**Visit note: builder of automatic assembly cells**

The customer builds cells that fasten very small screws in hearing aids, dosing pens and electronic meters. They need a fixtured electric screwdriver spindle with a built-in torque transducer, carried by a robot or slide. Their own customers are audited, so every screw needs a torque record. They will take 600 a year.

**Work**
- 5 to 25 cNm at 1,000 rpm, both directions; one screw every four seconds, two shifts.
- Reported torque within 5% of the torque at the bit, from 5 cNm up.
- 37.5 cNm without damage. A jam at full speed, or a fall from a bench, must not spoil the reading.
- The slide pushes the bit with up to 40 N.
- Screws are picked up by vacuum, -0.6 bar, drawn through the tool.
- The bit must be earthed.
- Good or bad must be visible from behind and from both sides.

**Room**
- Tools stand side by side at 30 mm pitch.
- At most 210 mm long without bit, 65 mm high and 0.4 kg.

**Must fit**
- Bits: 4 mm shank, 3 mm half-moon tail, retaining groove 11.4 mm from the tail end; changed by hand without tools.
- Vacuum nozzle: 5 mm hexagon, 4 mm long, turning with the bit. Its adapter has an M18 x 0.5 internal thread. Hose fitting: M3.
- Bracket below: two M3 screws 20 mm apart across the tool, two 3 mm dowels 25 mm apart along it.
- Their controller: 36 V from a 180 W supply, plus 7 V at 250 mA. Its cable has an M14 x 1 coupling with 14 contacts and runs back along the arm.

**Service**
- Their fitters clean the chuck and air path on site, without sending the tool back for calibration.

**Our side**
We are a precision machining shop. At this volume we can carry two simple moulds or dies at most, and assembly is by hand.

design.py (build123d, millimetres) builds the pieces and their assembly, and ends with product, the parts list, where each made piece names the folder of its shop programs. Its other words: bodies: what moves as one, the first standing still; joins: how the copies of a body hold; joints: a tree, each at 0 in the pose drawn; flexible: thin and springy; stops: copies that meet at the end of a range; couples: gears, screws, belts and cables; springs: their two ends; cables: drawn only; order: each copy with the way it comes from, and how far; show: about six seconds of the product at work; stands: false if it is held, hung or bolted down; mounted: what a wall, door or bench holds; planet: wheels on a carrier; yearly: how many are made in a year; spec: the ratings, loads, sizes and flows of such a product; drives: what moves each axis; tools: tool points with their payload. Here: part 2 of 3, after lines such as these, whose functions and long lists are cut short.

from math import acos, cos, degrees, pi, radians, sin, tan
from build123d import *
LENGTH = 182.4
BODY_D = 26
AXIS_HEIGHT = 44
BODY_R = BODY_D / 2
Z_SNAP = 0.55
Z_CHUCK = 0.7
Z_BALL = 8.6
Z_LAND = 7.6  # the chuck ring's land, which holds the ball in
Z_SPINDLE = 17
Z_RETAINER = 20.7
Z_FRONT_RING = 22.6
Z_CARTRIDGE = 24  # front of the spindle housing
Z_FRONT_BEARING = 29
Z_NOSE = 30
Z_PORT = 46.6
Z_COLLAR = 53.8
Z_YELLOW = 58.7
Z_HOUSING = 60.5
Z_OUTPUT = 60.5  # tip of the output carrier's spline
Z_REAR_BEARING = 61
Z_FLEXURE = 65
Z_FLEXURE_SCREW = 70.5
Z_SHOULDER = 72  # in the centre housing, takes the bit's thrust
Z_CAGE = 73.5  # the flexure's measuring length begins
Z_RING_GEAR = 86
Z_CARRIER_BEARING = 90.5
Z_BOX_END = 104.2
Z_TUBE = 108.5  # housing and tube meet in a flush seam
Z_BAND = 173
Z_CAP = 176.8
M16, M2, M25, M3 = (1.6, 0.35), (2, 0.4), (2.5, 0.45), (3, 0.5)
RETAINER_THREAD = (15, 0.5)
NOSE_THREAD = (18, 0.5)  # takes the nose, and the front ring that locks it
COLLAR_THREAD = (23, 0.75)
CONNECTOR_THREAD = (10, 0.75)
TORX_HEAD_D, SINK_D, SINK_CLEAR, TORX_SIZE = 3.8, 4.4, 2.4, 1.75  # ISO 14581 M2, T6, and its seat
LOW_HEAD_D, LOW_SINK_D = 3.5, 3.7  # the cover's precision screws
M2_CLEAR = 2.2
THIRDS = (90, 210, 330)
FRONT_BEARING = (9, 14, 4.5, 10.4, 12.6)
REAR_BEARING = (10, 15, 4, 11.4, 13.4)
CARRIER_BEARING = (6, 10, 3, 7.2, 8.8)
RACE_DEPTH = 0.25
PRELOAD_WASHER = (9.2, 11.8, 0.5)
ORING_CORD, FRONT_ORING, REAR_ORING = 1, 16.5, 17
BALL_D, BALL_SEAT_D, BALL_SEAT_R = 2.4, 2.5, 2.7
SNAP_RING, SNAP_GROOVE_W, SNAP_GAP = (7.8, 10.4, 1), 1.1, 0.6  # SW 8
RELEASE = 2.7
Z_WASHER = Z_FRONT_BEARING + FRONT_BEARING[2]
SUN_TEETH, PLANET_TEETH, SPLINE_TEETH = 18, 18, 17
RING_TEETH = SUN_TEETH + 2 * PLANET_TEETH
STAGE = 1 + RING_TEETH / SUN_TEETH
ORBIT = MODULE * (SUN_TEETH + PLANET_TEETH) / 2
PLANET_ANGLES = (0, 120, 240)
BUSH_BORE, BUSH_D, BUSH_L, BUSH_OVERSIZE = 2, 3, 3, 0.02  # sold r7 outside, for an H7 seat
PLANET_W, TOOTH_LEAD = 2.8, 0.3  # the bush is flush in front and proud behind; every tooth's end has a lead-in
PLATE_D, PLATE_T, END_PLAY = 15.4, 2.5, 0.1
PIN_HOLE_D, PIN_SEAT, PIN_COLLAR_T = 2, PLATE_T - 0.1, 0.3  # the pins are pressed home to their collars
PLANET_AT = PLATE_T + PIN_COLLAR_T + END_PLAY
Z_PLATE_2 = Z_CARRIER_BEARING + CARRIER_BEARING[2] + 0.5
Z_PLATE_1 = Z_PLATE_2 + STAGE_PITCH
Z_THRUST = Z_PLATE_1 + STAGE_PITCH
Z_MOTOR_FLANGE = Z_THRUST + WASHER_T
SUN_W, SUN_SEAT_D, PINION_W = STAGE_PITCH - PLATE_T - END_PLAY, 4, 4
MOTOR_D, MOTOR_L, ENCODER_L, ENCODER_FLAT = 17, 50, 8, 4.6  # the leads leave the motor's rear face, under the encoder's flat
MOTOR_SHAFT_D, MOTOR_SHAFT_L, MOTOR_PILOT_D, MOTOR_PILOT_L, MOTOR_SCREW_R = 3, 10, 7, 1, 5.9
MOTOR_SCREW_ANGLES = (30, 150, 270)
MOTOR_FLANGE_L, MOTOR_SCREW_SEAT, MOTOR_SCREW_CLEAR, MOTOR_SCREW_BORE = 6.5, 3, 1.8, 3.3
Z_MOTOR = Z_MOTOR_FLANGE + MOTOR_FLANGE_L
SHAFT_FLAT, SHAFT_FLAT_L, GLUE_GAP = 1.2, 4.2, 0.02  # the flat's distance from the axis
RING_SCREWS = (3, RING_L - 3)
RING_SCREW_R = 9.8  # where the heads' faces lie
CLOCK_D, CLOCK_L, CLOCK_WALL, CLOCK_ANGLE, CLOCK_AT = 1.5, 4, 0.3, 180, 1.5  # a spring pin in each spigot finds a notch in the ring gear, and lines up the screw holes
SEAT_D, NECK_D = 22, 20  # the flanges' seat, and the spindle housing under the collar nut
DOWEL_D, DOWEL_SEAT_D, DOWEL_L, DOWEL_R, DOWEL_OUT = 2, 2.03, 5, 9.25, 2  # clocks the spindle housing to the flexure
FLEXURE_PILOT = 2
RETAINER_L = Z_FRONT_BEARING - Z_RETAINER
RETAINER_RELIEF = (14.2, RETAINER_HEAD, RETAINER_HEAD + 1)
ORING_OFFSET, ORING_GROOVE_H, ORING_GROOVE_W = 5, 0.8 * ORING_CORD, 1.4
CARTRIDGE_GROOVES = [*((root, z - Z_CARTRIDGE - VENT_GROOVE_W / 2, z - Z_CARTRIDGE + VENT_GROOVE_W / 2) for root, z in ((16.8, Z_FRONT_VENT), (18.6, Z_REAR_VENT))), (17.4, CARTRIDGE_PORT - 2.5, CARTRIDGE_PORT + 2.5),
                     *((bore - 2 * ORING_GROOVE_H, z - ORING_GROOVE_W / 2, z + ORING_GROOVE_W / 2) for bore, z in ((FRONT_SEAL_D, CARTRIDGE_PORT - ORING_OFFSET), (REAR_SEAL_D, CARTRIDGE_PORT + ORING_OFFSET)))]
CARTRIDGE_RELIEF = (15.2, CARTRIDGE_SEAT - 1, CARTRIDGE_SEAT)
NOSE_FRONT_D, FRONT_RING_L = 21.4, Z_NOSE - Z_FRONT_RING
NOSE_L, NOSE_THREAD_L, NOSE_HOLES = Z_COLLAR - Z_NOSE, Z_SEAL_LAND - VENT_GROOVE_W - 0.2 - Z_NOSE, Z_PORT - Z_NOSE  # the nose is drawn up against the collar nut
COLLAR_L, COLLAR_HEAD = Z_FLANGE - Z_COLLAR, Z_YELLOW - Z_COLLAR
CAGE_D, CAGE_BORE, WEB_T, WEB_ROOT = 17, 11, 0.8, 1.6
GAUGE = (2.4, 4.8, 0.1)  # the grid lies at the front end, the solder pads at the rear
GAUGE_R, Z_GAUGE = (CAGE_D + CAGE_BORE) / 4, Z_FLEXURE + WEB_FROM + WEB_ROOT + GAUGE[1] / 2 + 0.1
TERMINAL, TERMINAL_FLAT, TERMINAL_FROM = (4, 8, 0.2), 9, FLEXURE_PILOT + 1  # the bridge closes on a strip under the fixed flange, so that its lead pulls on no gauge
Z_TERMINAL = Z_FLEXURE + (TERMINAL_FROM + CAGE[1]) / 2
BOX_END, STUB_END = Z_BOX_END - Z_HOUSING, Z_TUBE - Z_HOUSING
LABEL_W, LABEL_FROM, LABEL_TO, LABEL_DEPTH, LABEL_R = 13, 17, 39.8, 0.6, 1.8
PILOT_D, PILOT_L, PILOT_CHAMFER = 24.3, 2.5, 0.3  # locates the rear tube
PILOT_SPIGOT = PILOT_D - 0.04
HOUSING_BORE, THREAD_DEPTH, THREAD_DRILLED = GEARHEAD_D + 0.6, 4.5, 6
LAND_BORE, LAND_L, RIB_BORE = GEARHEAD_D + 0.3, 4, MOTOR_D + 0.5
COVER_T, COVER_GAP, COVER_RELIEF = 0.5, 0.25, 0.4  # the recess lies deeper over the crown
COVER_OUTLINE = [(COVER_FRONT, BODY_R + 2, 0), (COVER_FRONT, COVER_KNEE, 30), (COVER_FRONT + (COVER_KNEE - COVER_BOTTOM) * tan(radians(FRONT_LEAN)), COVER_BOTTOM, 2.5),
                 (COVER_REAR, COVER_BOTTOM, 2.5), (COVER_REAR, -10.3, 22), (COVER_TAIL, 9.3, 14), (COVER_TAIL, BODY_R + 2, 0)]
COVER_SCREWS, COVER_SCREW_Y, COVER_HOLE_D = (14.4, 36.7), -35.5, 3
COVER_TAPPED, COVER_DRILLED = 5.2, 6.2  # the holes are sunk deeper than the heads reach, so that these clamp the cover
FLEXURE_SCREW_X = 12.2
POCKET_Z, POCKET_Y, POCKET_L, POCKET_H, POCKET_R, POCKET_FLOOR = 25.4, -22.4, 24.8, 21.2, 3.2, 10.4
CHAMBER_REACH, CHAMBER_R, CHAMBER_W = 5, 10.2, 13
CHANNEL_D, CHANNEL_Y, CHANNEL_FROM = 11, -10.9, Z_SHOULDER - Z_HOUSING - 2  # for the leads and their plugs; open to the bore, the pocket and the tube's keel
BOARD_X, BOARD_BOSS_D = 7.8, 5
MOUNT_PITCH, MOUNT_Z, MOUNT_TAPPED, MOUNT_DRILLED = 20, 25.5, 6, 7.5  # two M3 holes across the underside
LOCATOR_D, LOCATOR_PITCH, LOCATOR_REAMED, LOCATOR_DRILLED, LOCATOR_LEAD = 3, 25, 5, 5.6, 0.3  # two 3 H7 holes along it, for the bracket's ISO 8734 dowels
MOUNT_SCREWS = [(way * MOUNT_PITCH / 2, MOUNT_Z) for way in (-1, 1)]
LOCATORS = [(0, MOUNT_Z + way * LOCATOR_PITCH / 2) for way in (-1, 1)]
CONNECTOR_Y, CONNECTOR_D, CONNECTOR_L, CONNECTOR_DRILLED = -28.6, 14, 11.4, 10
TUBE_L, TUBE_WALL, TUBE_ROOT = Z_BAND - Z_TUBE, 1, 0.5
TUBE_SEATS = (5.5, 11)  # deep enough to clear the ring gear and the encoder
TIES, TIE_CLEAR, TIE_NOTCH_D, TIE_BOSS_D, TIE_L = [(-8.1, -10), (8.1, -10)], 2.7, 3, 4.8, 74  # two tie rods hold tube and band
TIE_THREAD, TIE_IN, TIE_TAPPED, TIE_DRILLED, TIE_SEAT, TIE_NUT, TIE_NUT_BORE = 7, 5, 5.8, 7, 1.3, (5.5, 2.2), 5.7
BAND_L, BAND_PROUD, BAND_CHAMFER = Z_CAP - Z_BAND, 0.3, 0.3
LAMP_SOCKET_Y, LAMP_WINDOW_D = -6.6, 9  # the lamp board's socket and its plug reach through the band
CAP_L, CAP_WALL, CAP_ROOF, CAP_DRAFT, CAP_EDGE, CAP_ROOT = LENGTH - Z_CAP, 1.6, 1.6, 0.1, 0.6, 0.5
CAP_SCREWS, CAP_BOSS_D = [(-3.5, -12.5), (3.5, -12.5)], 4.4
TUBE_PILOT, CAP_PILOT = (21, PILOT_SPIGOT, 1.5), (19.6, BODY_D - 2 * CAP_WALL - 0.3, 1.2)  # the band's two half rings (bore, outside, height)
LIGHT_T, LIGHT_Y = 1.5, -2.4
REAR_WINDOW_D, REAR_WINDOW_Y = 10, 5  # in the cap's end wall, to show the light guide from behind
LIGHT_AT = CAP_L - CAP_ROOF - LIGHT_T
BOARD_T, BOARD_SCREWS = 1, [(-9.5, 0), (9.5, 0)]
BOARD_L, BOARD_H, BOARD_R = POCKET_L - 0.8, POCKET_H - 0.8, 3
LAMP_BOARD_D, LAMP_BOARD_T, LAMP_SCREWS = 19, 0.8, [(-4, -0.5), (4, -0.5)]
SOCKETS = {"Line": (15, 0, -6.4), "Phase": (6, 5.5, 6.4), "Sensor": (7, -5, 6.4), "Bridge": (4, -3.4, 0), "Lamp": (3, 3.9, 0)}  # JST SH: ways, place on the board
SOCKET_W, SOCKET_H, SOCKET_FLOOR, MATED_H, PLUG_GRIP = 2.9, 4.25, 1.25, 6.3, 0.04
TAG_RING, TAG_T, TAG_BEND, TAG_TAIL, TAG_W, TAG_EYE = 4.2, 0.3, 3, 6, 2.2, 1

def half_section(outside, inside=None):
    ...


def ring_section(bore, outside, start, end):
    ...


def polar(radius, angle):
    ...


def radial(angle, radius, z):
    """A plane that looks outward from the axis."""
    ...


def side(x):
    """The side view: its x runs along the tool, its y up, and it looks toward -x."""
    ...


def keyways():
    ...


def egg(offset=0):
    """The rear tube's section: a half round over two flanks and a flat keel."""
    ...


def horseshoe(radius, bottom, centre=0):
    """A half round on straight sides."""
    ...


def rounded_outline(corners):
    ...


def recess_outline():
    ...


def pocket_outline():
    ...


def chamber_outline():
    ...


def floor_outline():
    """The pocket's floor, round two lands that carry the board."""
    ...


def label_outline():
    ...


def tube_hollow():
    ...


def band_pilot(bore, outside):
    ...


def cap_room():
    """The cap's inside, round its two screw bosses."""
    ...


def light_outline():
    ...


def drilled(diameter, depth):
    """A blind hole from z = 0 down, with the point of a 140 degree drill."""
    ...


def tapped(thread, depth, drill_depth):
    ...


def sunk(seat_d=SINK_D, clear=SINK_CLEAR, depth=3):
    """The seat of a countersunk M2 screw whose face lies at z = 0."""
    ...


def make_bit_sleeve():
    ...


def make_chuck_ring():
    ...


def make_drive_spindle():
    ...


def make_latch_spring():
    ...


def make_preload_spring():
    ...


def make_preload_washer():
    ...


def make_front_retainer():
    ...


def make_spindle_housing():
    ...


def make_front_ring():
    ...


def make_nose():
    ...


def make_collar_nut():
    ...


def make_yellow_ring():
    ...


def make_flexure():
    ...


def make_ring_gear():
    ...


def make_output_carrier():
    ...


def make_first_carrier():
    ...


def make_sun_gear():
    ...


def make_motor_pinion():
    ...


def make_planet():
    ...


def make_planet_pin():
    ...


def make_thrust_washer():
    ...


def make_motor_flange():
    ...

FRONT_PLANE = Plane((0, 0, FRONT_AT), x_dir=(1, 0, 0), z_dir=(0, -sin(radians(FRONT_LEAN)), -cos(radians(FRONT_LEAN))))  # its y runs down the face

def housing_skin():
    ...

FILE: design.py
def make_centre_housing():
    with BuildPart() as recess:
        extrude(side(0) * recess_outline(), BODY_D, both=True)
        extrude(horseshoe(BODY_R - COVER_T, -AXIS_HEIGHT, -COVER_RELIEF), STUB_END, (0, 0, 1), mode=Mode.SUBTRACT)
    with BuildPart() as pocket:
        extrude(side(BOARD_X) * pocket_outline(), BODY_D, (-1, 0, 0))
        extrude(side(BOARD_X) * floor_outline(), POCKET_FLOOR - BOARD_X, (1, 0, 0))
        extrude(side(0) * chamber_outline(), CHAMBER_W / 2, both=True)
    with BuildPart() as housing:
        add(housing_skin())
        with Locations((0, 0, STUB_END)):
            Cylinder(PILOT_SPIGOT / 2, PILOT_L, align=(Align.CENTER, Align.CENTER, Align.MIN))
        chamfer(housing.edges().group_by(Axis.Z)[-1], PILOT_CHAMFER)
        extrude(FRONT_PLANE * label_outline(), LABEL_DEPTH, -FRONT_PLANE.z_dir, mode=Mode.SUBTRACT)
        add(recess.part, mode=Mode.SUBTRACT)
        add(pocket.part, mode=Mode.SUBTRACT)
        tap_drill, shoulder, end = COLLAR_THREAD[0] - COLLAR_THREAD[1], Z_SHOULDER - Z_HOUSING, STUB_END + PILOT_L
        revolve(half_section([(COLLAR_THREAD[0], 0), (COLLAR_THREAD[0], THREAD_DEPTH), (tap_drill, THREAD_DEPTH), (tap_drill, THREAD_DRILLED), (SEAT_D, THREAD_DRILLED),
                              (SEAT_D, shoulder), (HOUSING_BORE, shoulder), (HOUSING_BORE, end - LAND_L), (LAND_BORE, end - LAND_L), (LAND_BORE, end)]), Axis.Z, mode=Mode.SUBTRACT)
        extrude(Plane.XY.offset(shoulder) * keyways(), end - shoulder, (0, 0, 1), mode=Mode.SUBTRACT)
        with Locations((0, CHANNEL_Y, CHANNEL_FROM)):
            Cylinder(CHANNEL_D / 2, end, align=(Align.CENTER, Align.CENTER, Align.MIN), mode=Mode.SUBTRACT)
        with Locations((0, CONNECTOR_Y, BOX_END)):
            add(tapped(CONNECTOR_THREAD, CONNECTOR_DRILLED - 2, CONNECTOR_DRILLED), mode=Mode.SUBTRACT)
        with Locations(*[(x, y, STUB_END) for x, y in TIES]):
            Cylinder(TIE_NOTCH_D / 2, PILOT_L, align=(Align.CENTER, Align.CENTER, Align.MIN), mode=Mode.SUBTRACT)
            add(tapped(M25, TIE_TAPPED, TIE_DRILLED), mode=Mode.SUBTRACT)
        with Locations(*[radial(angle, FLEXURE_SCREW_X, Z_FLEXURE_SCREW - Z_HOUSING) for angle in (0, 180)]):
            add(sunk(), mode=Mode.SUBTRACT)
        with Locations(*cover_screws(BODY_R - COVER_T)):
            add(tapped(M2, COVER_TAPPED, COVER_DRILLED), mode=Mode.SUBTRACT)
            add(sunk(COVER_HOLE_D, 1, 2), mode=Mode.SUBTRACT)
        with Locations(*[side(BOARD_X) * Pos(POCKET_Z + u, POCKET_Y + v) for u, v in BOARD_SCREWS]):
            Hole(M2[0] / 2, BODY_R - BOARD_X)
        with Locations(*[Plane((x, -AXIS_HEIGHT, z), z_dir=(0, -1, 0)) for x, z in MOUNT_SCREWS]):
            add(tapped(M3, MOUNT_TAPPED, MOUNT_DRILLED), mode=Mode.SUBTRACT)
        with Locations(*[Plane((x, -AXIS_HEIGHT, z), z_dir=(0, -1, 0)) for x, z in LOCATORS]):
            add(drilled(LOCATOR_D - 0.2, LOCATOR_DRILLED), mode=Mode.SUBTRACT)
            CounterSinkHole(LOCATOR_D / 2, LOCATOR_D / 2 + LOCATOR_LEAD, LOCATOR_REAMED, 90)
    return housing.part


def cover_screws(x):
    return [Plane((way * x, COVER_SCREW_Y, z), x_dir=(0, 0, 1), z_dir=(way, 0, 0)).location for way in (-1, 1) for z in COVER_SCREWS]


def make_cover():
    with BuildPart() as cover:
        extrude(horseshoe(BODY_R, -AXIS_HEIGHT), STUB_END, (0, 0, 1))
        extrude(horseshoe(BODY_R - COVER_T, -AXIS_HEIGHT), STUB_END, (0, 0, 1), mode=Mode.SUBTRACT)
        extrude(side(0) * rounded_outline(COVER_OUTLINE), BODY_D, both=True, mode=Mode.INTERSECT)
        with Locations(*cover_screws(BODY_R)):
            add(sunk(LOW_SINK_D, COVER_HOLE_D), mode=Mode.SUBTRACT)
    return cover.part


def make_rear_tube():
    with BuildPart() as tube:
        extrude(egg(), TUBE_L, (0, 0, 1))
        extrude(tube_hollow(), TUBE_L, (0, 0, 1), mode=Mode.SUBTRACT)
        Cylinder(RIB_BORE / 2, 2 * TUBE_L, mode=Mode.SUBTRACT)
        for end, way, depth in zip((0, TUBE_L), (1, -1), TUBE_SEATS):
            revolve(half_section([(PILOT_D + 0.3, end), (PILOT_D, end + way * 0.15), (PILOT_D, end + way * depth)]), Axis.Z, mode=Mode.SUBTRACT)
    return tube.part


def make_band():
    with BuildPart() as band:
        extrude(egg(BAND_PROUD), BAND_L, (0, 0, 1))
        chamfer(band.edges().group_by(Axis.Z)[0], BAND_CHAMFER)
        extrude(band_pilot(*TUBE_PILOT[:2]), TUBE_PILOT[2], (0, 0, -1))
        extrude(Plane.XY.offset(BAND_L) * band_pilot(*CAP_PILOT[:2]), CAP_PILOT[2], (0, 0, 1))
        with Locations(*[(x, y, BAND_L) for x, y in TIES]):
            CounterBoreHole(TIE_CLEAR / 2, TIE_NUT_BORE / 2, BAND_L - TIE_SEAT)
        with Locations(*CAP_SCREWS, *LAMP_SCREWS):
            Hole(M2[0] / 2)
        with Locations((0, LAMP_SOCKET_Y)):
            Hole(LAMP_WINDOW_D / 2)
    return band.part


def cap_outside():
    with BuildPart() as outside:
        loft([egg(), Pos(0, 0, CAP_L) * egg(-CAP_DRAFT)], ruled=True)
        fillet(outside.edges().group_by(Axis.Z)[-1], CAP_EDGE)
    return outside.part


def cap_hollow():
    with BuildPart() as hollow:
        extrude(cap_room(), CAP_L - CAP_ROOF, (0, 0, 1))
        draft(hollow.faces().sort_by(Axis.Z)[1:-1], Plane.XY, 1)
        fillet(hollow.edges().group_by(Axis.Z)[-1], CAP_ROOT)
    return hollow.part


def make_end_cap():
    with BuildPart() as cap:
        add(cap_outside())
        add(cap_hollow(), mode=Mode.SUBTRACT)
        with Locations((0, LIGHT_Y, LIGHT_AT)):
            Box(2 * BODY_D, BODY_D, LIGHT_T, align=(Align.CENTER, Align.MIN, Align.MIN), mode=Mode.SUBTRACT)
        with Locations((0, REAR_WINDOW_Y, CAP_L)):
            Cone(REAR_WINDOW_D / 2 - CAP_DRAFT, REAR_WINDOW_D / 2 + CAP_DRAFT, 2 * CAP_L, mode=Mode.SUBTRACT)
        with Locations(*[(x, y, CAP_L) for x, y in CAP_SCREWS]):
            add(sunk(depth=CAP_L), mode=Mode.SUBTRACT)
    return cap.part


def make_light_guide():
    with BuildPart() as guide:
        extrude(light_outline(), LIGHT_T, (0, 0, 1))
    return guide.part


# ================================================================ boards
def make_tool_board():
    with BuildPart() as board:
        with BuildSketch():
            RectangleRounded(BOARD_L, BOARD_H, BOARD_R)
            with Locations(*BOARD_SCREWS):
                Circle(M2_CLEAR / 2, mode=Mode.SUBTRACT)
        extrude(amount=BOARD_T)
    return board.part


def make_lamp_board():
    with BuildPart() as board:
        with BuildSketch():
            Circle(LAMP_BOARD_D / 2)
            with Locations(*LAMP_SCREWS):
                Circle(M2_CLEAR / 2, mode=Mode.SUBTRACT)
        extrude(amount=LAMP_BOARD_T)
    return board.part


# ================================================================ bought parts
def plain_ring(bore, outside, width):
    with BuildPart() as ring:
        revolve(ring_section(bore, outside, 0, width), Axis.Z)
    return ring.part


def inner_ring(bore, outside, width, inner, outer):
    with BuildPart() as ring:
        revolve(half_section([(inner, 0), (inner, width)], [(bore, 0, 0.15), (bore, width, 0.15)]), Axis.Z)
        with Locations((0, 0, width / 2)):
            Torus((inner + outer) / 4, (outer - inner) / 4 + RACE_DEPTH + 0.03, mode=Mode.SUBTRACT)
    return ring.part


def outer_ring(bore, outside, width, inner, outer):
    """With the balls and their shields, which stand back from the faces."""
    with BuildPart() as ring:
        revolve(half_section([(outside, 0, 0.15), (outside, width, 0.15)], [(outer, 0), (outer, width)]), Axis.Z)
        revolve(ring_section(inner + 0.06, outer, 0.3, width - 0.3), Axis.Z)
        with Locations((0, 0, width / 2)):
            Torus((inner + outer) / 4, (outer - inner) / 4 + RACE_DEPTH)
    return ring.part


def make_front_bearing_inner():
    return inner_ring(*FRONT_BEARING)


def make_front_bearing_outer():
    return outer_ring(*FRONT_BEARING)


def make_rear_bearing_inner():
    return inner_ring(*REAR_BEARING)


def make_rear_bearing_outer():
    return outer_ring(*REAR_BEARING)


def make_carrier_bearing_inner():
    return inner_ring(*CARRIER_BEARING)


def make_carrier_bearing_outer():
    return outer_ring(*CARRIER_BEARING)


def make_planet_bush():
    with BuildPart() as bush:
        revolve(half_section([(BUSH_D + BUSH_OVERSIZE, z, 0.1) for z in (0, BUSH_L)], [(BUSH_BORE, z, 0.1) for z in (0, BUSH_L)]), Axis.Z)
    return bush.part


def make_clocking_pin():
    """Its outer end lies at z = 0."""
    with BuildPart() as pin:
        revolve(half_section([(CLOCK_D, -CLOCK_L, 0.15), (CLOCK_D, 0, 0.15)], [(CLOCK_D - 2 * CLOCK_WALL, z) for z in (-CLOCK_L, 0)]), Axis.Z)
        Box(CLOCK_D, 0.2, 2 * CLOCK_L, align=(Align.MIN, Align.CENTER, Align.CENTER), mode=Mode.SUBTRACT)
    return pin.part


def make_snap_ring():
    with BuildPart() as ring:
        add(plain_ring(*SNAP_RING))
        Box(SNAP_RING[1], SNAP_GAP, 2 * SNAP_RING[2], align=(Align.MIN, Align.CENTER, Align.CENTER), mode=Mode.SUBTRACT)
    return ring.part


def make_latch_ball():
    with BuildPart() as ball:
        Sphere(BALL_D / 2)
    return ball.part


def o_ring(bore):
    with BuildPart() as ring:
        Torus((bore + ORING_CORD) / 2, ORING_CORD / 2)
    return ring.part


def make_front_o_ring():
    return o_ring(FRONT_ORING)


def make_rear_o_ring():
    return o_ring(REAR_ORING)


def make_dowel():
    with BuildPart() as pin:
        revolve(half_section([(DOWEL_D, 0, 0.2), (DOWEL_D, DOWEL_L, 0.2)]), Axis.Z)
    return pin.part


def make_bridge_terminal():
    with BuildPart() as strip:
        Box(*TERMINAL, align=(Align.CENTER, Align.CENTER, Align.MIN))
    return strip.part


def make_strain_gauge():
    with BuildPart() as gauge:
        Box(GAUGE[1], GAUGE[0], GAUGE[2], align=(Align.CENTER, Align.CENTER, Align.MIN))
    return gauge.part


def make_motor_stator():
    play = MOTOR_SHAFT_D + 0.1
    with BuildPart() as stator:
        revolve(half_section([(MOTOR_PILOT_D, -MOTOR_PILOT_L, 0.2), (MOTOR_PILOT_D, 0), (MOTOR_D, 0, 0.3), (MOTOR_D, MOTOR_L, 0.2)],
                             [(play, -MOTOR_PILOT_L), (play, 6), (8.6, 6), (8.6, MOTOR_L - 6), (play, MOTOR_L - 6), (play, MOTOR_L)]), Axis.Z)
        with Locations(*[polar(MOTOR_SCREW_R, angle) for angle in MOTOR_SCREW_ANGLES]):
            Hole(M16[0] / 2, 3.5)
    return stator.part


def make_motor_rotor():
    shaft = MOTOR_SHAFT_D
    with BuildPart() as rotor:
        revolve(half_section([(shaft, -MOTOR_SHAFT_L, 0.2), (shaft, 6.05), (8, 6.05), (8, MOTOR_L - 6.05), (shaft, MOTOR_L - 6.05), (shaft, MOTOR_L + 3)]), Axis.Z)
        with Locations((0, SHAFT_FLAT, -MOTOR_SHAFT_L)):
            Box(shaft, shaft, SHAFT_FLAT_L, align=(Align.CENTER, Align.MIN, Align.MIN), mode=Mode.SUBTRACT)
    return rotor.part


def make_encoder():
    with BuildPart() as encoder:
        revolve(half_section([(MOTOR_D, 0, 0.2), (MOTOR_D, ENCODER_L, 0.5)]), Axis.Z)
        Cylinder(4, 5, align=(Align.CENTER, Align.CENTER, Align.MIN), mode=Mode.SUBTRACT)
        split(bisect_by=Plane.XZ.offset(ENCODER_FLAT), keep=Keep.BOTTOM)
    return encoder.part


def make_encoder_magnet():
    with BuildPart() as magnet:
        Cylinder(3, 3.5, align=(Align.CENTER, Align.CENTER, Align.MIN))
        Hole(MOTOR_SHAFT_D / 2, 2)
    return magnet.part


def make_connector():
    """Its flange bears on z = 0, and the tool cable's nut takes the thread at +z."""
    with BuildPart() as connector:
        revolve(half_section([(CONNECTOR_THREAD[0], -5.5, 0.4), (CONNECTOR_THREAD[0], 0), (15.6, 0), (15.6, 2, 0.3), (12.6, 2), (12.6, 3), (CONNECTOR_D, 3, 0.4), (CONNECTOR_D, CONNECTOR_L, 0.6)],
                             [(0, 4), (11, 4), (11, CONNECTOR_L, 0.3)]), Axis.Z)
        with Locations((0, 0, 1)):
            with GridLocations(CONNECTOR_D + 2, 0, 2, 1):
                Box(2, BODY_D, 2, mode=Mode.SUBTRACT)
        with BuildSketch(Plane.XY.offset(4)):
            with PolarLocations(3.7, 10):
                Circle(0.35)
            with PolarLocations(1.5, 4):
                Circle(0.35)
            with Locations((0, 5.3)):
                Rectangle(1.4, 1)
        extrude(amount=5)
    return connector.part


def socket(ways):
    """JST SH, top entry; the ribs in two corners key the plug."""
    with BuildPart() as shell:
        Box(ways + 2, SOCKET_W, SOCKET_H, align=(Align.CENTER, Align.CENTER, Align.MIN))
        extrude(Plane.XY.offset(SOCKET_FLOOR) * plug_section(ways - PLUG_GRIP), SOCKET_H, (0, 0, 1), mode=Mode.SUBTRACT)
    return shell.part


def plug_section(ways):
    with BuildSketch() as section:
        Rectangle(ways + 1, 1.9)
        with Locations((-ways / 2 - 0.5, 0.95), (ways / 2 + 0.5, 0.95)):
            Rectangle(0.8, 1, mode=Mode.SUBTRACT)
    return section.sketch


def plug(ways):
    with BuildPart() as body:
        extrude(plug_section(ways), SOCKET_H - SOCKET_FLOOR, (0, 0, 1))
        with Locations((0, 0, SOCKET_H - SOCKET_FLOOR)):
            Box(ways + 2, 2.8, MATED_H - SOCKET_H, align=(Align.CENTER, Align.CENTER, Align.MIN))
    return body.part


def make_line_socket():
    return socket(SOCKETS["Line"][0])


def make_line_plug():
    return plug(SOCKETS["Line"][0])


def make_phase_socket():
    return socket(SOCKETS["Phase"][0])


def make_phase_plug():
    return plug(SOCKETS["Phase"][0])


def make_sensor_socket():
    return socket(SOCKETS["Sensor"][0])


def make_sensor_plug():
    return plug(SOCKETS["Sensor"][0])


def make_bridge_socket():
    return socket(SOCKETS["Bridge"][0])


def make_bridge_plug():
    return plug(SOCKETS["Bridge"][0])


def make_lamp_socket():
    return socket(SOCKETS["Lamp"][0])


def make_lamp_plug():
    return plug(SOCKETS["Lamp"][0])


def make_earth_tag():
    with BuildPart() as tag:
        with BuildSketch():
            Circle(TAG_RING / 2)
            Rectangle(TAG_W, TAG_BEND, align=(Align.CENTER, Align.MAX))
            Circle(M2_CLEAR / 2, mode=Mode.SUBTRACT)
        extrude(amount=TAG_T)
        with BuildSketch(Plane.XZ.offset(TAG_BEND - TAG_T / 2)):
            Rectangle(TAG_W, TAG_TAIL - TAG_W / 2, align=(Align.CENTER, Align.MIN))
            with Locations((0, TAG_TAIL - TAG_W / 2)):
                Circle(TAG_W / 2)
                Circle(TAG_EYE / 2, mode=Mode.SUBTRACT)
        extrude(amount=TAG_T)
    return tag.part


def torx_screw(length, head_d=TORX_HEAD_D, seat_d=SINK_D):
    with BuildPart() as screw:
        revolve(half_section([(M2[0], -length, 0.2), (M2[0], (M2[0] - seat_d) / 2), (head_d, (head_d - seat_d) / 2), (head_d, 0)]), Axis.Z)
        with BuildSketch():
            Circle(TORX_SIZE / 2)
            with PolarLocations(0.55 * TORX_SIZE, 6):
                Circle(0.19 * TORX_SIZE, mode=Mode.SUBTRACT)
        extrude(amount=-0.7, mode=Mode.SUBTRACT)
    return screw.part


def make_cover_screw():
    return torx_screw(5, LOW_HEAD_D, LOW_SINK_D)


def make_drive_screw():
    return torx_screw(5)


def make_cap_screw():
    return torx_screw(8)


def pan_screw(diameter, length, head, height):
    with BuildPart() as screw:
        revolve(half_section([(diameter, -length, diameter / 8), (diameter, 0), (head, 0), (head, height)]), Axis.Z)
        fillet(screw.edges().group_by(Axis.Z)[-1], height / 2)
        with BuildSketch(Plane.XY.offset(height)):
            for angle in (0, 90):
                Rectangle(diameter, diameter / 4, rotation=angle)
        extrude(amount=-height / 2, mode=Mode.SUBTRACT)
    return screw.part


def make_tie_rod():
    with BuildPart() as rod:
        revolve(half_section([(M25[0], -TIE_L, 0.3), (M25[0], 0, 0.3)]), Axis.Z)
    return rod.part


def make_tie_nut():
    with BuildPart() as nut:
        add(plain_ring(M25[0], *TIE_NUT))
        with Locations((0, 0, TIE_NUT[1])):
            Box(2 * TIE_NUT[0], 1.2, 1.8, mode=Mode.SUBTRACT)
    return nut.part


def make_board_screw():
    return pan_screw(M2[0], 4, 4, 1.6)


def make_lamp_screw():
    return pan_screw(M2[0], 4, LOW_HEAD_D, 0.8)


def make_motor_screw():
    with BuildPart() as screw:
        revolve(half_section([(M16[0], -6, 0.2), (M16[0], 0), (3, 0), (3, 1.6, 0.1)]), Axis.Z)
        with BuildSketch(Plane.XY.offset(1.6)):
            RegularPolygon(0.75, 6, major_radius=False)
        extrude(amount=-0.9, mode=Mode.SUBTRACT)
    return screw.part


# ================================================================ places
TOOL = Plane((0, 0, AXIS_HEIGHT), x_dir=(-1, 0, 0), z_dir=(0, 1, 0)).location  # the chuck points to -y


def at(station, x=0, y=0):
    return TOOL * Pos(x, y, station)


def around(angle, radius, station):
    return TOOL * radial(angle, radius, station).location


BOARD = at(Z_HOUSING) * side(BOARD_X).location * Pos(POCKET_Z, POCKET_Y)
LAMP_SOCKET = at(Z_CAP, 0, LAMP_SOCKET_Y) * Rot(180, 0, 0)


def on_board(name, height=0):
    return BOARD * Pos(*SOCKETS[name][1:], BOARD_T + height)


if __name__ == "__main__":
    planet, bush, pin, drive_screw, board_screw = make_planet(), make_planet_bush(), make_planet_pin(), make_drive_screw(), make_board_screw()
    assembly = Compound(children=[
        at(Z_HOUSING) * make_centre_housing(),  # Centre housing-1
        at(Z_HOUSING) * make_cover(),  # Cover-1
        *[at(Z_HOUSING) * place * make_cover_screw() for place in cover_screws(BODY_R)],  # Cover screw
        at(0) * make_bit_sleeve(),  # Bit sleeve-1
        at(Z_CHUCK) * make_chuck_ring(),  # Chuck ring-1
        at(Z_SNAP) * make_snap_ring(),  # Snap ring-1
        at(Z_SNAP + SNAP_RING[2]) * make_latch_spring(),  # Latch spring-1
        around(270, BALL_SEAT_R, Z_BALL) * make_latch_ball(),  # Latch ball-1
        at(Z_SPINDLE) * make_drive_spindle(),  # Drive spindle-1
        at(Z_RETAINER) * make_front_retainer(),  # Front retainer-1
        at(Z_FRONT_BEARING) * make_front_bearing_inner(),  # Front bearing inner-1
        at(Z_FRONT_BEARING) * make_front_bearing_outer(),  # Front bearing outer-1
        at(Z_WASHER) * make_preload_washer(),  # Preload washer-1
        at(Z_WASHER + PRELOAD_WASHER[2]) * make_preload_spring(),  # Preload spring-1
        at(Z_REAR_BEARING) * make_rear_bearing_inner(),  # Rear bearing inner-1
        at(Z_REAR_BEARING) * make_rear_bearing_outer(),  # Rear bearing outer-1
        at(Z_CARTRIDGE) * make_spindle_housing(),  # Spindle housing-1
        at(Z_PORT - ORING_OFFSET) * make_front_o_ring(),  # Front O-ring-1
        at(Z_PORT + ORING_OFFSET) * make_rear_o_ring(),  # Rear O-ring-1
        at(Z_FRONT_RING) * make_front_ring(),  # Front ring-1
        at(Z_NOSE) * make_nose(),  # Nose-1
        at(Z_COLLAR) * make_collar_nut(),  # Collar nut-1
        at(Z_YELLOW) * make_yellow_ring(),  # Yellow ring-1
        at(Z_FLEXURE) * make_flexure(),  # Flexure-1
        at(Z_FLEXURE + FLEXURE_PILOT - DOWEL_OUT, 0, DOWEL_R) * make_dowel(),  # Dowel-1
        *[at(0, way * GAUGE_R) * radial(angle, WEB_T / 2, Z_GAUGE).location * make_strain_gauge() for way in (-1, 1) for angle in (90, 270)],  # Strain gauge
        around(270, TERMINAL_FLAT, Z_TERMINAL) * make_bridge_terminal(),  # Bridge terminal-1
        at(Z_CARRIER_BEARING) * make_carrier_bearing_inner(),  # Carrier bearing inner-1
        at(Z_CARRIER_BEARING) * make_carrier_bearing_outer(),  # Carrier bearing outer-1
        at(Z_RING_GEAR) * make_ring_gear(),  # Ring gear-1
        *[around(CLOCK_ANGLE, RING_SCREW_R, z) * make_clocking_pin() for z in (Z_RING_GEAR + CLOCK_AT, Z_MOTOR - CLOCK_AT)],  # Clocking pin
        *[around(angle, RING_SCREW_R, Z_RING_GEAR + z) * drive_screw for z in RING_SCREWS for angle in THIRDS],  # Drive screw
        *[around(angle, FLEXURE_SCREW_X, Z_FLEXURE_SCREW) * drive_screw for angle in (0, 180)],  # Drive screw
        at(Z_OUTPUT) * make_output_carrier(),  # Output carrier-1
        at(Z_PLATE_1) * make_first_carrier(),  # First carrier-1
        at(Z_PLATE_1 - SUN_W) * make_sun_gear(),  # Sun gear-1
        *[at(z + PLATE_T - PIN_SEAT, *polar(ORBIT, angle)) * pin for z in (Z_PLATE_1, Z_PLATE_2) for angle in PLANET_ANGLES],  # Planet pin
        *[at(z + PLANET_AT, *polar(ORBIT, angle)) * Rot(0, 0, 180 / PLANET_TEETH) * planet for z in (Z_PLATE_1, Z_PLATE_2) for angle in PLANET_ANGLES],  # Planet
        *[at(z + PLANET_AT, *polar(ORBIT, angle)) * bush for z in (Z_PLATE_1, Z_PLATE_2) for angle in PLANET_ANGLES],  # Planet bush
        at(Z_THRUST) * make_thrust_washer(),  # Thrust washer-1

        at(Z_MOTOR_FLANGE) * make_motor_flange(),  # Motor flange-1
        *[at(Z_MOTOR_FLANGE + MOTOR_SCREW_SEAT, *polar(MOTOR_SCREW_R, angle)) * Rot(180, 0, 0) * make_motor_screw() for angle in MOTOR_SCREW_ANGLES],  # Motor screw
        at(Z_MOTOR - MOTOR_SHAFT_L) * make_motor_pinion(),  # Motor pinion-1
        at(Z_MOTOR) * make_motor_stator(),  # Motor stator-1
        at(Z_MOTOR) * make_motor_rotor(),  # Motor rotor-1
        at(Z_MOTOR + MOTOR_L) * make_encoder(),  # Encoder-1
        at(Z_MOTOR + MOTOR_L + 1) * make_encoder_magnet(),  # Encoder magnet-1
        at(Z_TUBE) * make_rear_tube(),  # Rear tube-1
        at(Z_BAND) * make_band(),  # Band-1
        *[at(Z_TUBE - TIE_IN + TIE_L, x, y) * make_tie_rod() for x, y in TIES],  # Tie rod
        *[at(Z_BAND + TIE_SEAT, x, y) * make_tie_nut() for x, y in TIES],  # Tie nut
        at(Z_CAP) * make_lamp_board(),  # Lamp board-1
        at(Z_CAP) * make_end_cap(),  # End cap-1
        at(Z_CAP + LIGHT_AT) * make_light_guide(),  # Light guide-1
        *[at(LENGTH, x, y) * make_cap_screw() for x, y in CAP_SCREWS],  # Cap screw
        at(Z_BOX_END, 0, CONNECTOR_Y) * make_connector(),  # Connector-1
        BOARD * make_tool_board(),  # Tool board-1
        BOARD * Pos(*BOARD_SCREWS[1], BOARD_T) * make_earth_tag(),  # Earth tag-1
        BOARD * Pos(*BOARD_SCREWS[0], BOARD_T) * board_screw,  # Board screw-1
        BOARD * Pos(*BOARD_SCREWS[1], BOARD_T + TAG_T) * board_screw,  # Board screw-2
        *[at(Z_CAP + LAMP_BOARD_T, x, y) * make_lamp_screw() for x, y in LAMP_SCREWS],  # Lamp screw
        on_board("Line") * make_line_socket(),  # Line socket-1
        on_board("Line", SOCKET_FLOOR) * make_line_plug(),  # Line plug-1
        on_board("Phase") * make_phase_socket(),  # Phase socket-1
        on_board("Phase", SOCKET_FLOOR) * make_phase_plug(),  # Phase plug-1
        on_board("Sensor") * make_sensor_socket(),  # Sensor socket-1
        on_board("Sensor", SOCKET_FLOOR) * make_sensor_plug(),  # Sensor plug-1
        on_board("Bridge") * make_bridge_socket(),  # Bridge socket-1
        on_board("Bridge", SOCKET_FLOOR) * make_bridge_plug(),  # Bridge plug-1
        on_board("Lamp") * make_lamp_socket(),  # Lamp socket-1
        on_board("Lamp", SOCKET_FLOOR) * make_lamp_plug(),  # Lamp plug-1
        LAMP_SOCKET * make_lamp_socket(),  # Lamp socket-2
        LAMP_SOCKET * Pos(0, 0, SOCKET_FLOOR) * make_lamp_plug(),  # Lamp plug-2
    ])


# ================================================================ the product
def point(x, y, station):
    return [-x, station, AXIS_HEIGHT + y]


def outward(angle):
    x, y = polar(1, angle)
    return [-x, 0, y]


def copies(name, first, last):
    return [f"{name}-{n}" for n in range(first, last + 1)]


def lead(d, finish, *corners):
    """A wire along straight runs between corners, which it rounds by a little over three diameters."""
    places = [Vector(*point(*corner)) for corner in corners]
    ways = [(b - a).normalized() for a, b in zip(places, places[1:])]
    through = [(places[0], ways[0])]
    for corner, before, after in zip(places[1:], ways, ways[1:]):
        run = 3.2 * d * tan(radians(before.get_angle(after)) / 2)
        through += [(corner - before * run, before), (corner + after * run, after)]
    return {"d": d, "finish": finish, "through": [["frame", [*place], [*way]] for place, way in (*through, (places[-1], ways[-1]))]}


def pin_of(name, along):
    """Where a wire enters a plug."""
    return BOARD_X - BOARD_T - MATED_H, POCKET_Y + SOCKETS[name][2], Z_HOUSING + POCKET_Z + SOCKETS[name][1] + along


def into(name, along, x):
    """The last corner, at x, and the end of a wire that enters a plug."""
    return (x, *pin_of(name, along)[1:]), pin_of(name, along)


def from_motor(x, y, drop, back):
    """Out of the motor's rear face, and round into the keel."""
    tail = Z_MOTOR + MOTOR_L
    return (x, y, tail), (x, y, tail + back), (x, y - drop, tail + back)


def line_lead(d, finish, start, low, high, turn, along):
    """From the connector to the line plug, by a loop in the chamber that lets the plug be held outside."""
    level, floor = pin_of("Line", along)[1], CONNECTOR_Y - 7
    return lead(d, finish, (low, start, Z_TAIL), (low, start, Z_TAIL - 2), (low, floor, Z_TAIL - 9), (low, floor, turn), (high, level, turn), *into("Line", along, high))


def gauge_lead(way, face):
    x, z, pad = way * GAUGE_R, Z_GAUGE + 1.2 + face * 0.4, way * (2.5 + face * 0.7)
    start, level = (x, face * (WEB_T / 2 + GAUGE[2]), z), -TERMINAL_FLAT - TERMINAL[2] - 0.2
    round_web = [(x, 2.2, z), (way * 9.6, 2.2, z), (way * 9.6, -1.8, z), (way * 7.2, -6.3, z)] if face > 0 else [(x, -4.5, z)]
    return lead(0.4, "white plastic", start, *round_web, (pad, level, z), (pad, level, Z_TERMINAL))


def made(folder, material, finish):
    return {"folder": folder, "material": material, "finish": finish}


def thread(size, male, start, end, x=0, y=0):
    return {"male": male, "d": size[0], "pitch": size[1], "from": [x, y, start], "to": [x, y, end]}


def m2_screw(kind, length, head=0):
    return {"bought": f"{kind} M2x{length} A2", "material": "stainless steel", "finish": "stainless steel", "threads": [thread(M2, True, -head, -length)]}


def bearing(name, size, grams):
    unit = {"bought": f"ball bearing {size}, conductive grease", "material": "bearing steel", "finish": "steel"}
    return {f"{name} bearing inner": {**unit, "grams": 0.35 * grams}, f"{name} bearing outer": {**unit, "grams": 0.65 * grams}}


def plug_pair(name):
    ways = SOCKETS[name][0]
    return {f"{name} socket": {"bought": f"board socket JST BM{ways:02}B-SRSS-TB, {ways} ways, 50 V, 1 A a contact", "material": "PA6", "finish": "#e6dcc3 plastic", "grams": 0.03 * ways},
            f"{name} plug": {"bought": f"crimp plug JST SHR-{ways:02}V-S, keyed, {ways} ways, 50 V, 1 A a contact", "material": "PBT", "finish": "white plastic", "grams": 0.02 * ways}}


def put(names, way=None, travel=None):
    step = {"put": [names] if isinstance(names, str) else names}
    return {**step, "from": way, "travel": travel} if way else step


def put_around(name, first, angles):
    return [put(f"{name}-{first + k}", outward(angle), 12) for k, angle in enumerate(angles)]


FRONT, REAR, UP, DOWN, NEAR, FAR = [0, -1, 0], [0, 1, 0], [0, 0, 1], [0, 0, -1], [1, 0, 0], [-1, 0, 0]
ALUMINIUM, ALLOY_STEEL, BLACK = "aluminium 6061-T6", "alloy steel 42CrMo4", "black anodised"
MOTOR = "slotless brushless servo motor 17 x 50, 36 V, 18000 rpm, 19 mNm/A, 25 mNm peak, with Hall sensors and 1024-line magnetic encoder"
RATED, MOTOR_PEAK, EFFICIENCY, RPM = 0.25, 0.025, 0.8, 1000
PLANETS = [(n, carrier, angle, z) for first, carrier, z in ((1, "first carrier", Z_PLATE_1), (4, "spindle", Z_PLATE_2)) for n, angle in enumerate(PLANET_ANGLES, first)]
Z_TAIL = Z_BOX_END - 5.5  # where the connector's wires begin
Z_TAG = Z_HOUSING + POCKET_Z + BOARD_SCREWS[1][0]
Z_ENTRY = Z_HOUSING + POCKET_Z + POCKET_L / 2  # where the keel's leads enter the box
Z_KEEL = Z_MOTOR + MOTOR_L - 10  # where they have turned forward
BRIDGE_Y = -TERMINAL_FLAT - TERMINAL[2] - 0.45

product = {
    "name": "Fixtured electric screwdriver spindle with torque transducer, 5 to 25 cNm",
    "yearly": 600,
    "pieces": {
        "Centre housing": {**made("centre_housing", ALUMINIUM, BLACK), "threads": [thread(COLLAR_THREAD, False, 0, THREAD_DEPTH), *[thread(M25, False, STUB_END, STUB_END - TIE_TAPPED, *tie) for tie in TIES]]},
        "Cover": made("cover", "stainless steel 304", "stainless steel"),
        "Bit sleeve": made("bit_sleeve", "stainless steel 420", "stainless steel"),
        "Chuck ring": made("chuck_ring", ALLOY_STEEL, "blackened steel"),
        "Latch spring": made("latch_spring", "spring steel", "steel"),
        "Preload spring": made("preload_spring", "spring steel", "steel"),
        "Preload washer": made("preload_washer", "spring steel", "steel"),
        "Drive spindle": made("drive_spindle", "tool steel O1", "steel"),
        "Front retainer": {**made("front_retainer", "free-cutting steel 11SMnPb30", "blackened steel"), "threads": [thread(RETAINER_THREAD, True, RETAINER_RELIEF[2], RETAINER_L - 1.4)]},
        "Spindle housing": {**made("spindle_housing", ALUMINIUM, BLACK), "threads": [thread(RETAINER_THREAD, False, 0, CARTRIDGE_RELIEF[1]), thread(NOSE_THREAD, True, 0, CARTRIDGE_GROOVES[0][1])]},
        "Front ring": {**made("front_ring", ALUMINIUM, BLACK), "threads": [thread(NOSE_THREAD, False, 0, FRONT_RING_L)]},
        "Nose": {**made("nose", ALUMINIUM, BLACK), "threads": [thread(NOSE_THREAD, False, 0, NOSE_THREAD_L)]},
        "Collar nut": {**made("collar_nut", ALUMINIUM, BLACK), "threads": [thread(COLLAR_THREAD, True, COLLAR_HEAD + 1.3, COLLAR_L)]},
        "Yellow ring": made("yellow_ring", ALUMINIUM, "#f2b418 anodised"),
        "Flexure": made("flexure", "aluminium 7075-T6", "aluminium"),
        "Ring gear": made("ring_gear", ALLOY_STEEL, "steel"),
        "Output carrier": made("output_carrier", ALLOY_STEEL, "steel"),
        "First carrier": made("first_carrier", ALLOY_STEEL, "steel"),
        "Sun gear": made("sun_gear", ALLOY_STEEL, "steel"),
        "Motor pinion": made("motor_pinion", ALLOY_STEEL, "steel"),
        "Planet": made("planet", ALLOY_STEEL, "steel"),
        "Planet pin": made("planet_pin", "tool steel O1", "steel"),
        "Thrust washer": made("thrust_washer", "spring steel", "steel"),
        "Motor flange": made("motor_flange", ALUMINIUM, "aluminium"),
        "Rear tube": made("rear_tube", "aluminium 6063-T6", BLACK),
        "Tie rod": {**made("tie_rod", "stainless steel 304", "stainless steel"), "threads": [thread(M25, True, 0, -TIE_THREAD), thread(M25, True, -TIE_L, TIE_THREAD - TIE_L)]},
        "Band": {**made("band", ALUMINIUM, "aluminium"), "threads": [thread(M2, False, BAND_L, 0, *screw) for screw in CAP_SCREWS + LAMP_SCREWS]},
        "End cap": made("end_cap", "PC-ABS", "black plastic"),  # a static-dissipative grade
        "Light guide": made("light_guide", "PC", "#2fc43a plastic"),
        "Tool board": made("tool_board", "FR4", "green plastic"),
        "Lamp board": made("lamp_board", "FR4", "white plastic"),
        "Motor stator": {"bought": MOTOR, "material": "steel and copper", "finish": "black steel", "grams": 48,
                         "threads": [thread(M16, False, 0, 3.5, *polar(MOTOR_SCREW_R, angle)) for angle in MOTOR_SCREW_ANGLES]},
        "Motor rotor": {"bought": MOTOR, "material": "steel and NdFeB", "finish": "steel", "grams": 15},
        "Encoder": {"bought": MOTOR, "material": "PBT", "finish": "black plastic", "grams": 4},
        "Encoder magnet": {"bought": MOTOR, "material": "NdFeB", "finish": "nickel", "grams": 0.6},
        **bearing("Front", "679-ZZ 9 x 14 x 4.5", 1.9),
        **bearing("Rear", "6700-ZZ 10 x 15 x 4", 1.9),
        **bearing("Carrier", "MR106-ZZ 6 x 10 x 3", 0.7),
        "Front O-ring": {"bought": f"ORING {FRONT_ORING}x{ORING_CORD}", "material": "rubber NBR"},
        "Rear O-ring": {"bought": f"ORING {REAR_ORING}x{ORING_CORD}", "material": "rubber NBR"},
        "Latch ball": {"bought": "BALL 2.4"},
        "Snap ring": {"bought": "flat wire snap ring SW 8 for a shaft of 8, 1.3 x 1", "material": "spring steel", "finish": "stainless steel", "flexible": True, "grams": 0.25},
        "Dowel": {"bought": "hardened dowel pin 2 m6 x 5, steel, DIN 6325", "material": "hardened steel", "finish": "steel", "grams": 0.12},
        "Planet bush": {"bought": "sintered bronze bush 2 x 3 x 3", "material": "sintered bronze SINT-A50, oil-soaked", "finish": "bronze, brass-coloured", "grams": 0.08},
        "Clocking pin": {"bought": "slotted spring pin ISO 8752 1.5 x 4", "material": "spring steel", "finish": "oiled spring steel", "grams": 0.03, "flexible": True},
        "Strain gauge": {"bought": "foil strain gauge 1000 ohm, compensated for aluminium, encapsulated 1.5 mm grid on polyimide 4.8 x 2.4, with twin lead", "material": "polyimide", "finish": "#c8781e plastic", "grams": 0.001},
        "Bridge terminal": {"bought": "bondable bridge terminal 8 x 4 x 0.2, with foil resistors to trim zero and drift", "material": "polyimide", "finish": "#c8781e plastic", "grams": 0.02},
        "Connector": {"bought": "circular panel connector M14 x 1, 14 contacts, 60 V, 3 A, with leads", "material": "brass", "finish": "nickel", "grams": 9, "threads": [thread(CONNECTOR_THREAD, True, 0, -5.5)]},
        **{name: piece for socket_name in SOCKETS for name, piece in plug_pair(socket_name).items()},
        "Earth tag": {"bought": "solder tag M2, 11.1 x 4.2 x 0.3, its tail bent up at fitting", "material": "brass", "finish": "tin", "grams": 0.06},
        "Cover screw": m2_screw("low-head Torx countersunk precision screw, head 3.5,", 5, 0.85),
        "Drive screw": m2_screw("Torx countersunk screw ISO 14581", 5, 1.2),
        "Cap screw": m2_screw("Torx countersunk screw ISO 14581", 8, 1.2),
        "Lamp screw": m2_screw("low-head pan precision screw, head 3.5 x 0.8,", 4),
        "Tie nut": {"bought": "slotted round nut DIN 546 M2.5", "material": "steel", "finish": "zinc steel", "grams": 0.28, "threads": [thread(M25, False, 0, TIE_NUT[1])]},
        "Board screw": {"bought": "ISO7045 M2x4"},
        "Motor screw": {"bought": "ISO4762 M1.6x6"},
    },
    # The latch ball also moves 0.5 outward in its seat, and the planets and the first carrier float by their end play
    "bodies": {
        "frame": ["Centre housing-1"],
        "spindle": ["Drive spindle-1", "Bit sleeve-1", "Snap ring-1", "Latch spring-1", "Latch ball-1", "Front bearing inner-1", "Preload washer-1", "Preload spring-1", "Rear bearing inner-1",
                    "Output carrier-1", "Carrier bearing inner-1", *copies("Planet pin", 4, 6)],
        "chuck ring": ["Chuck ring-1"],
        "first carrier": ["First carrier-1", "Sun gear-1", *copies("Planet pin", 1, 3)],
        **{f"planet {n}": [f"Planet-{n}", f"Planet bush-{n}"] for n, *_ in PLANETS},
        "rotor": ["Motor rotor-1", "Motor pinion-1", "Encoder magnet-1"],
    },
    # Motor and drive screws, tie rods and nuts, front retainer and connector take a removable thread locker, and the other screws a nylon patch; neither is listed
    "joins": [
        ["Bit sleeve-1", "Drive spindle-1", "press"],
        ["Snap ring-1", "Bit sleeve-1", "snap"],
        ["Rear bearing inner-1", "Drive spindle-1", "press"],
        ["Carrier bearing inner-1", "Output carrier-1", "press"],
        ["Clocking pin-1", "Flexure-1", "press"],
        ["Clocking pin-2", "Motor flange-1", "press"],
        ["Dowel-1", "Flexure-1", "glue"],
        ["Sun gear-1", "First carrier-1", "press"],
        ["Motor pinion-1", "Motor rotor-1", "glue"],
        ["Yellow ring-1", "Collar nut-1", "glue"],
        *[[pin, "First carrier-1", "press"] for pin in copies("Planet pin", 1, 3)],
        *[[pin, "Output carrier-1", "press"] for pin in copies("Planet pin", 4, 6)],
        *[[f"Planet bush-{n}", f"Planet-{n}", "press"] for n, *_ in PLANETS],
        *[[foil, "Flexure-1", "glue"] for foil in (*copies("Strain gauge", 1, 4), "Bridge terminal-1")],
        ["End cap-1", "Light guide-1", "overmould"],
        *[[f"{name} socket-1", "Tool board-1", "solder"] for name in SOCKETS],
        ["Lamp socket-2", "Lamp board-1", "solder"],
        ["Lamp plug-2", "Lamp socket-2", "press"],
        *[[f"{name} plug-1", f"{name} socket-1", "press"] for name in SOCKETS],  # held by their friction locks, and pulled by hand
    ],
    "joints": [
        {"name": "spindle", "type": "hinge", "on": "frame", "moves": "spindle", "at": point(0, 0, Z_FRONT_BEARING), "axis": FRONT},
        {"name": "release", "type": "slide", "on": "spindle", "moves": "chuck ring", "at": point(0, 0, Z_BALL), "axis": FRONT, "range": [0, RELEASE]},
        {"name": "first carrier", "type": "hinge", "on": "frame", "moves": "first carrier", "at": point(0, 0, Z_PLATE_1), "axis": FRONT},
        *[{"name": f"planet {n}", "type": "hinge", "on": carrier, "moves": f"planet {n}", "at": point(*polar(ORBIT, angle), z + PLANET_AT + PLANET_W / 2), "axis": FRONT} for n, carrier, angle, z in PLANETS],
        {"name": "rotor", "type": "hinge", "on": "frame", "moves": "rotor", "at": point(0, 0, Z_MOTOR), "axis": FRONT},
    ],
    "stops": [
        {"joint": "release", "at": 0, "between": ["Chuck ring-1", "Bit sleeve-1"]},
        {"joint": "release", "at": RELEASE, "between": ["Chuck ring-1", "Snap ring-1"]},
    ],
    "couples": [
        {"follows": "first carrier", "drive": "spindle", "ratio": STAGE, "between": ["Sun gear-1", "Planet-4"], "planet": True},
        {"follows": "rotor", "drive": "first carrier", "ratio": STAGE, "between": ["Motor pinion-1", "Planet-1"], "planet": True},
        *[{"follows": f"planet {n}", "drive": carrier, "ratio": -RING_TEETH / PLANET_TEETH, "between": [f"Planet-{n}", "Ring gear-1"], "planet": True} for n, carrier, *_ in PLANETS],
    ],
    "springs": [{"copy": "Latch spring-1", "from": ["spindle", point(0, 0, Z_SNAP + SNAP_RING[2])], "to": ["chuck ring", point(0, 0, Z_LAND)]}],
    # Between transducer and bit lie only two shielded bearings, with about 0.03 cNm of drag, which the calibration takes off.
    "drives": [{"joint": "spindle", "by": ["Motor stator-1", "Motor rotor-1"], "rated": RATED, "peak": MOTOR_PEAK * STAGE ** 2 * EFFICIENCY, "speed": 6 * RPM, "brake": False}],
    "tools": [{"on": "Bit sleeve-1", "at": point(0, 0, 0), "payload_kg": 0.02}],
    # Motor rail: 36 V from the controller's 180 W supply, through its power stage; 1.0 A at 25 cNm, 1.3 A peak.
    #   Connector, phase wires, line plug, tool board, phase plug, phase wires, motor. A phase is two AWG 28 wires on two 1 A contacts, drawn as one
    # Logic rail: 7 V, 250 mA from the controller, by the signal lead; the board's 500 mA regulator makes 5 V for all that follows, and for the three pairs, which end in 120 ohm at the controller.
    #   Encoder (4 cores): sensor plug, RS-422 driver U5, and on as two twisted pairs with a return of their own.
    #   Hall sensors (5 cores, their supply crimped with the encoder's): sensor plug and U1, which reports the rotor's sector at the start; the controller then commutates by the encoder.
    #   Four gauges, 5 mW each on a filtered 4.5 V: a twin lead each to the terminal, one screened lead to the bridge plug; converter U2 reads it, RS-485 reports it.
    #   Lamps: two outputs of U1 and a return, by the lamp lead, which has a plug at each end.
    # Earth: connector to the tag under a board screw, so to the housing, and through the bearings to the bit.
    # There is no brake and no stop button on the tool: the cell's stop circuit cuts the controller's power stage.
    "cables": [
        *[lead(0.8, colour, *from_motor(x, y, 8, 3.2), (x, y - 8, Z_ENTRY - 1), *into("Phase", along, x))
          for colour, x, y, along in (("brown plastic", -2.2, -7.3, 2), ("orange plastic", -3.1, -6.6, 0), ("yellow plastic", -4, -5.7, -2))],
        lead(1.2, "grey plastic", *from_motor(1.5, -6.2, 8, 4.3), (1.5, -14.2, Z_KEEL), (-0.9, -13.2, Z_KEEL - 15), (-0.9, -13.2, Z_ENTRY - 1), (-4.8, -13.2, Z_ENTRY - 7), *into("Sensor", 1.5, -4.8)),
        lead(1.2, "black plastic", (3, -ENCODER_FLAT, Z_KEEL + 15), (3, -13, Z_KEEL + 15), (3, -13, Z_KEEL - 10), (0.6, -12.2, Z_KEEL - 25), (0.6, -12.2, Z_ENTRY - 2), (-6.3, -12.6, Z_ENTRY - 11),
             *into("Sensor", -2, -6.3)),
        lead(1, "green plastic", (0, LAMP_SOCKET_Y, Z_CAP - MATED_H), (0, LAMP_SOCKET_Y, Z_CAP - MATED_H - 3.6), (-0.4, -15.5, Z_CAP - MATED_H - 3.6), (-0.4, -15.5, Z_ENTRY - 1.5), *into("Lamp", 0, -6.5)),
        *[gauge_lead(way, face) for way in (-1, 1) for face in (1, -1)],
        lead(0.9, "white plastic", (0, BRIDGE_Y, Z_TERMINAL), (0, BRIDGE_Y, Z_CAGE + 2.5), (-9.5, POCKET_Y - 3, Z_CAGE + 2.5), *into("Bridge", 0, -9.5)),
        *[line_lead(0.8, colour, CONNECTOR_Y - 2.2, -1 - 0.9 * k, -5.6 - 0.9 * k, Z_CAGE + 2, 2.5 + 2 * k) for k, colour in enumerate(("yellow plastic", "orange plastic", "brown plastic"))],
        line_lead(1.4, "grey plastic", CONNECTOR_Y - 2.7, 2.2, -4.2, Z_CAGE, -3),
        lead(0.8, "green plastic", (0, CONNECTOR_Y - 2, Z_TAIL), (0, CONNECTOR_Y - 2, Z_TAG), (BOARD_X - BOARD_T - TAG_TAIL + TAG_W / 2, POCKET_Y - TAG_BEND, Z_TAG)),
    ],
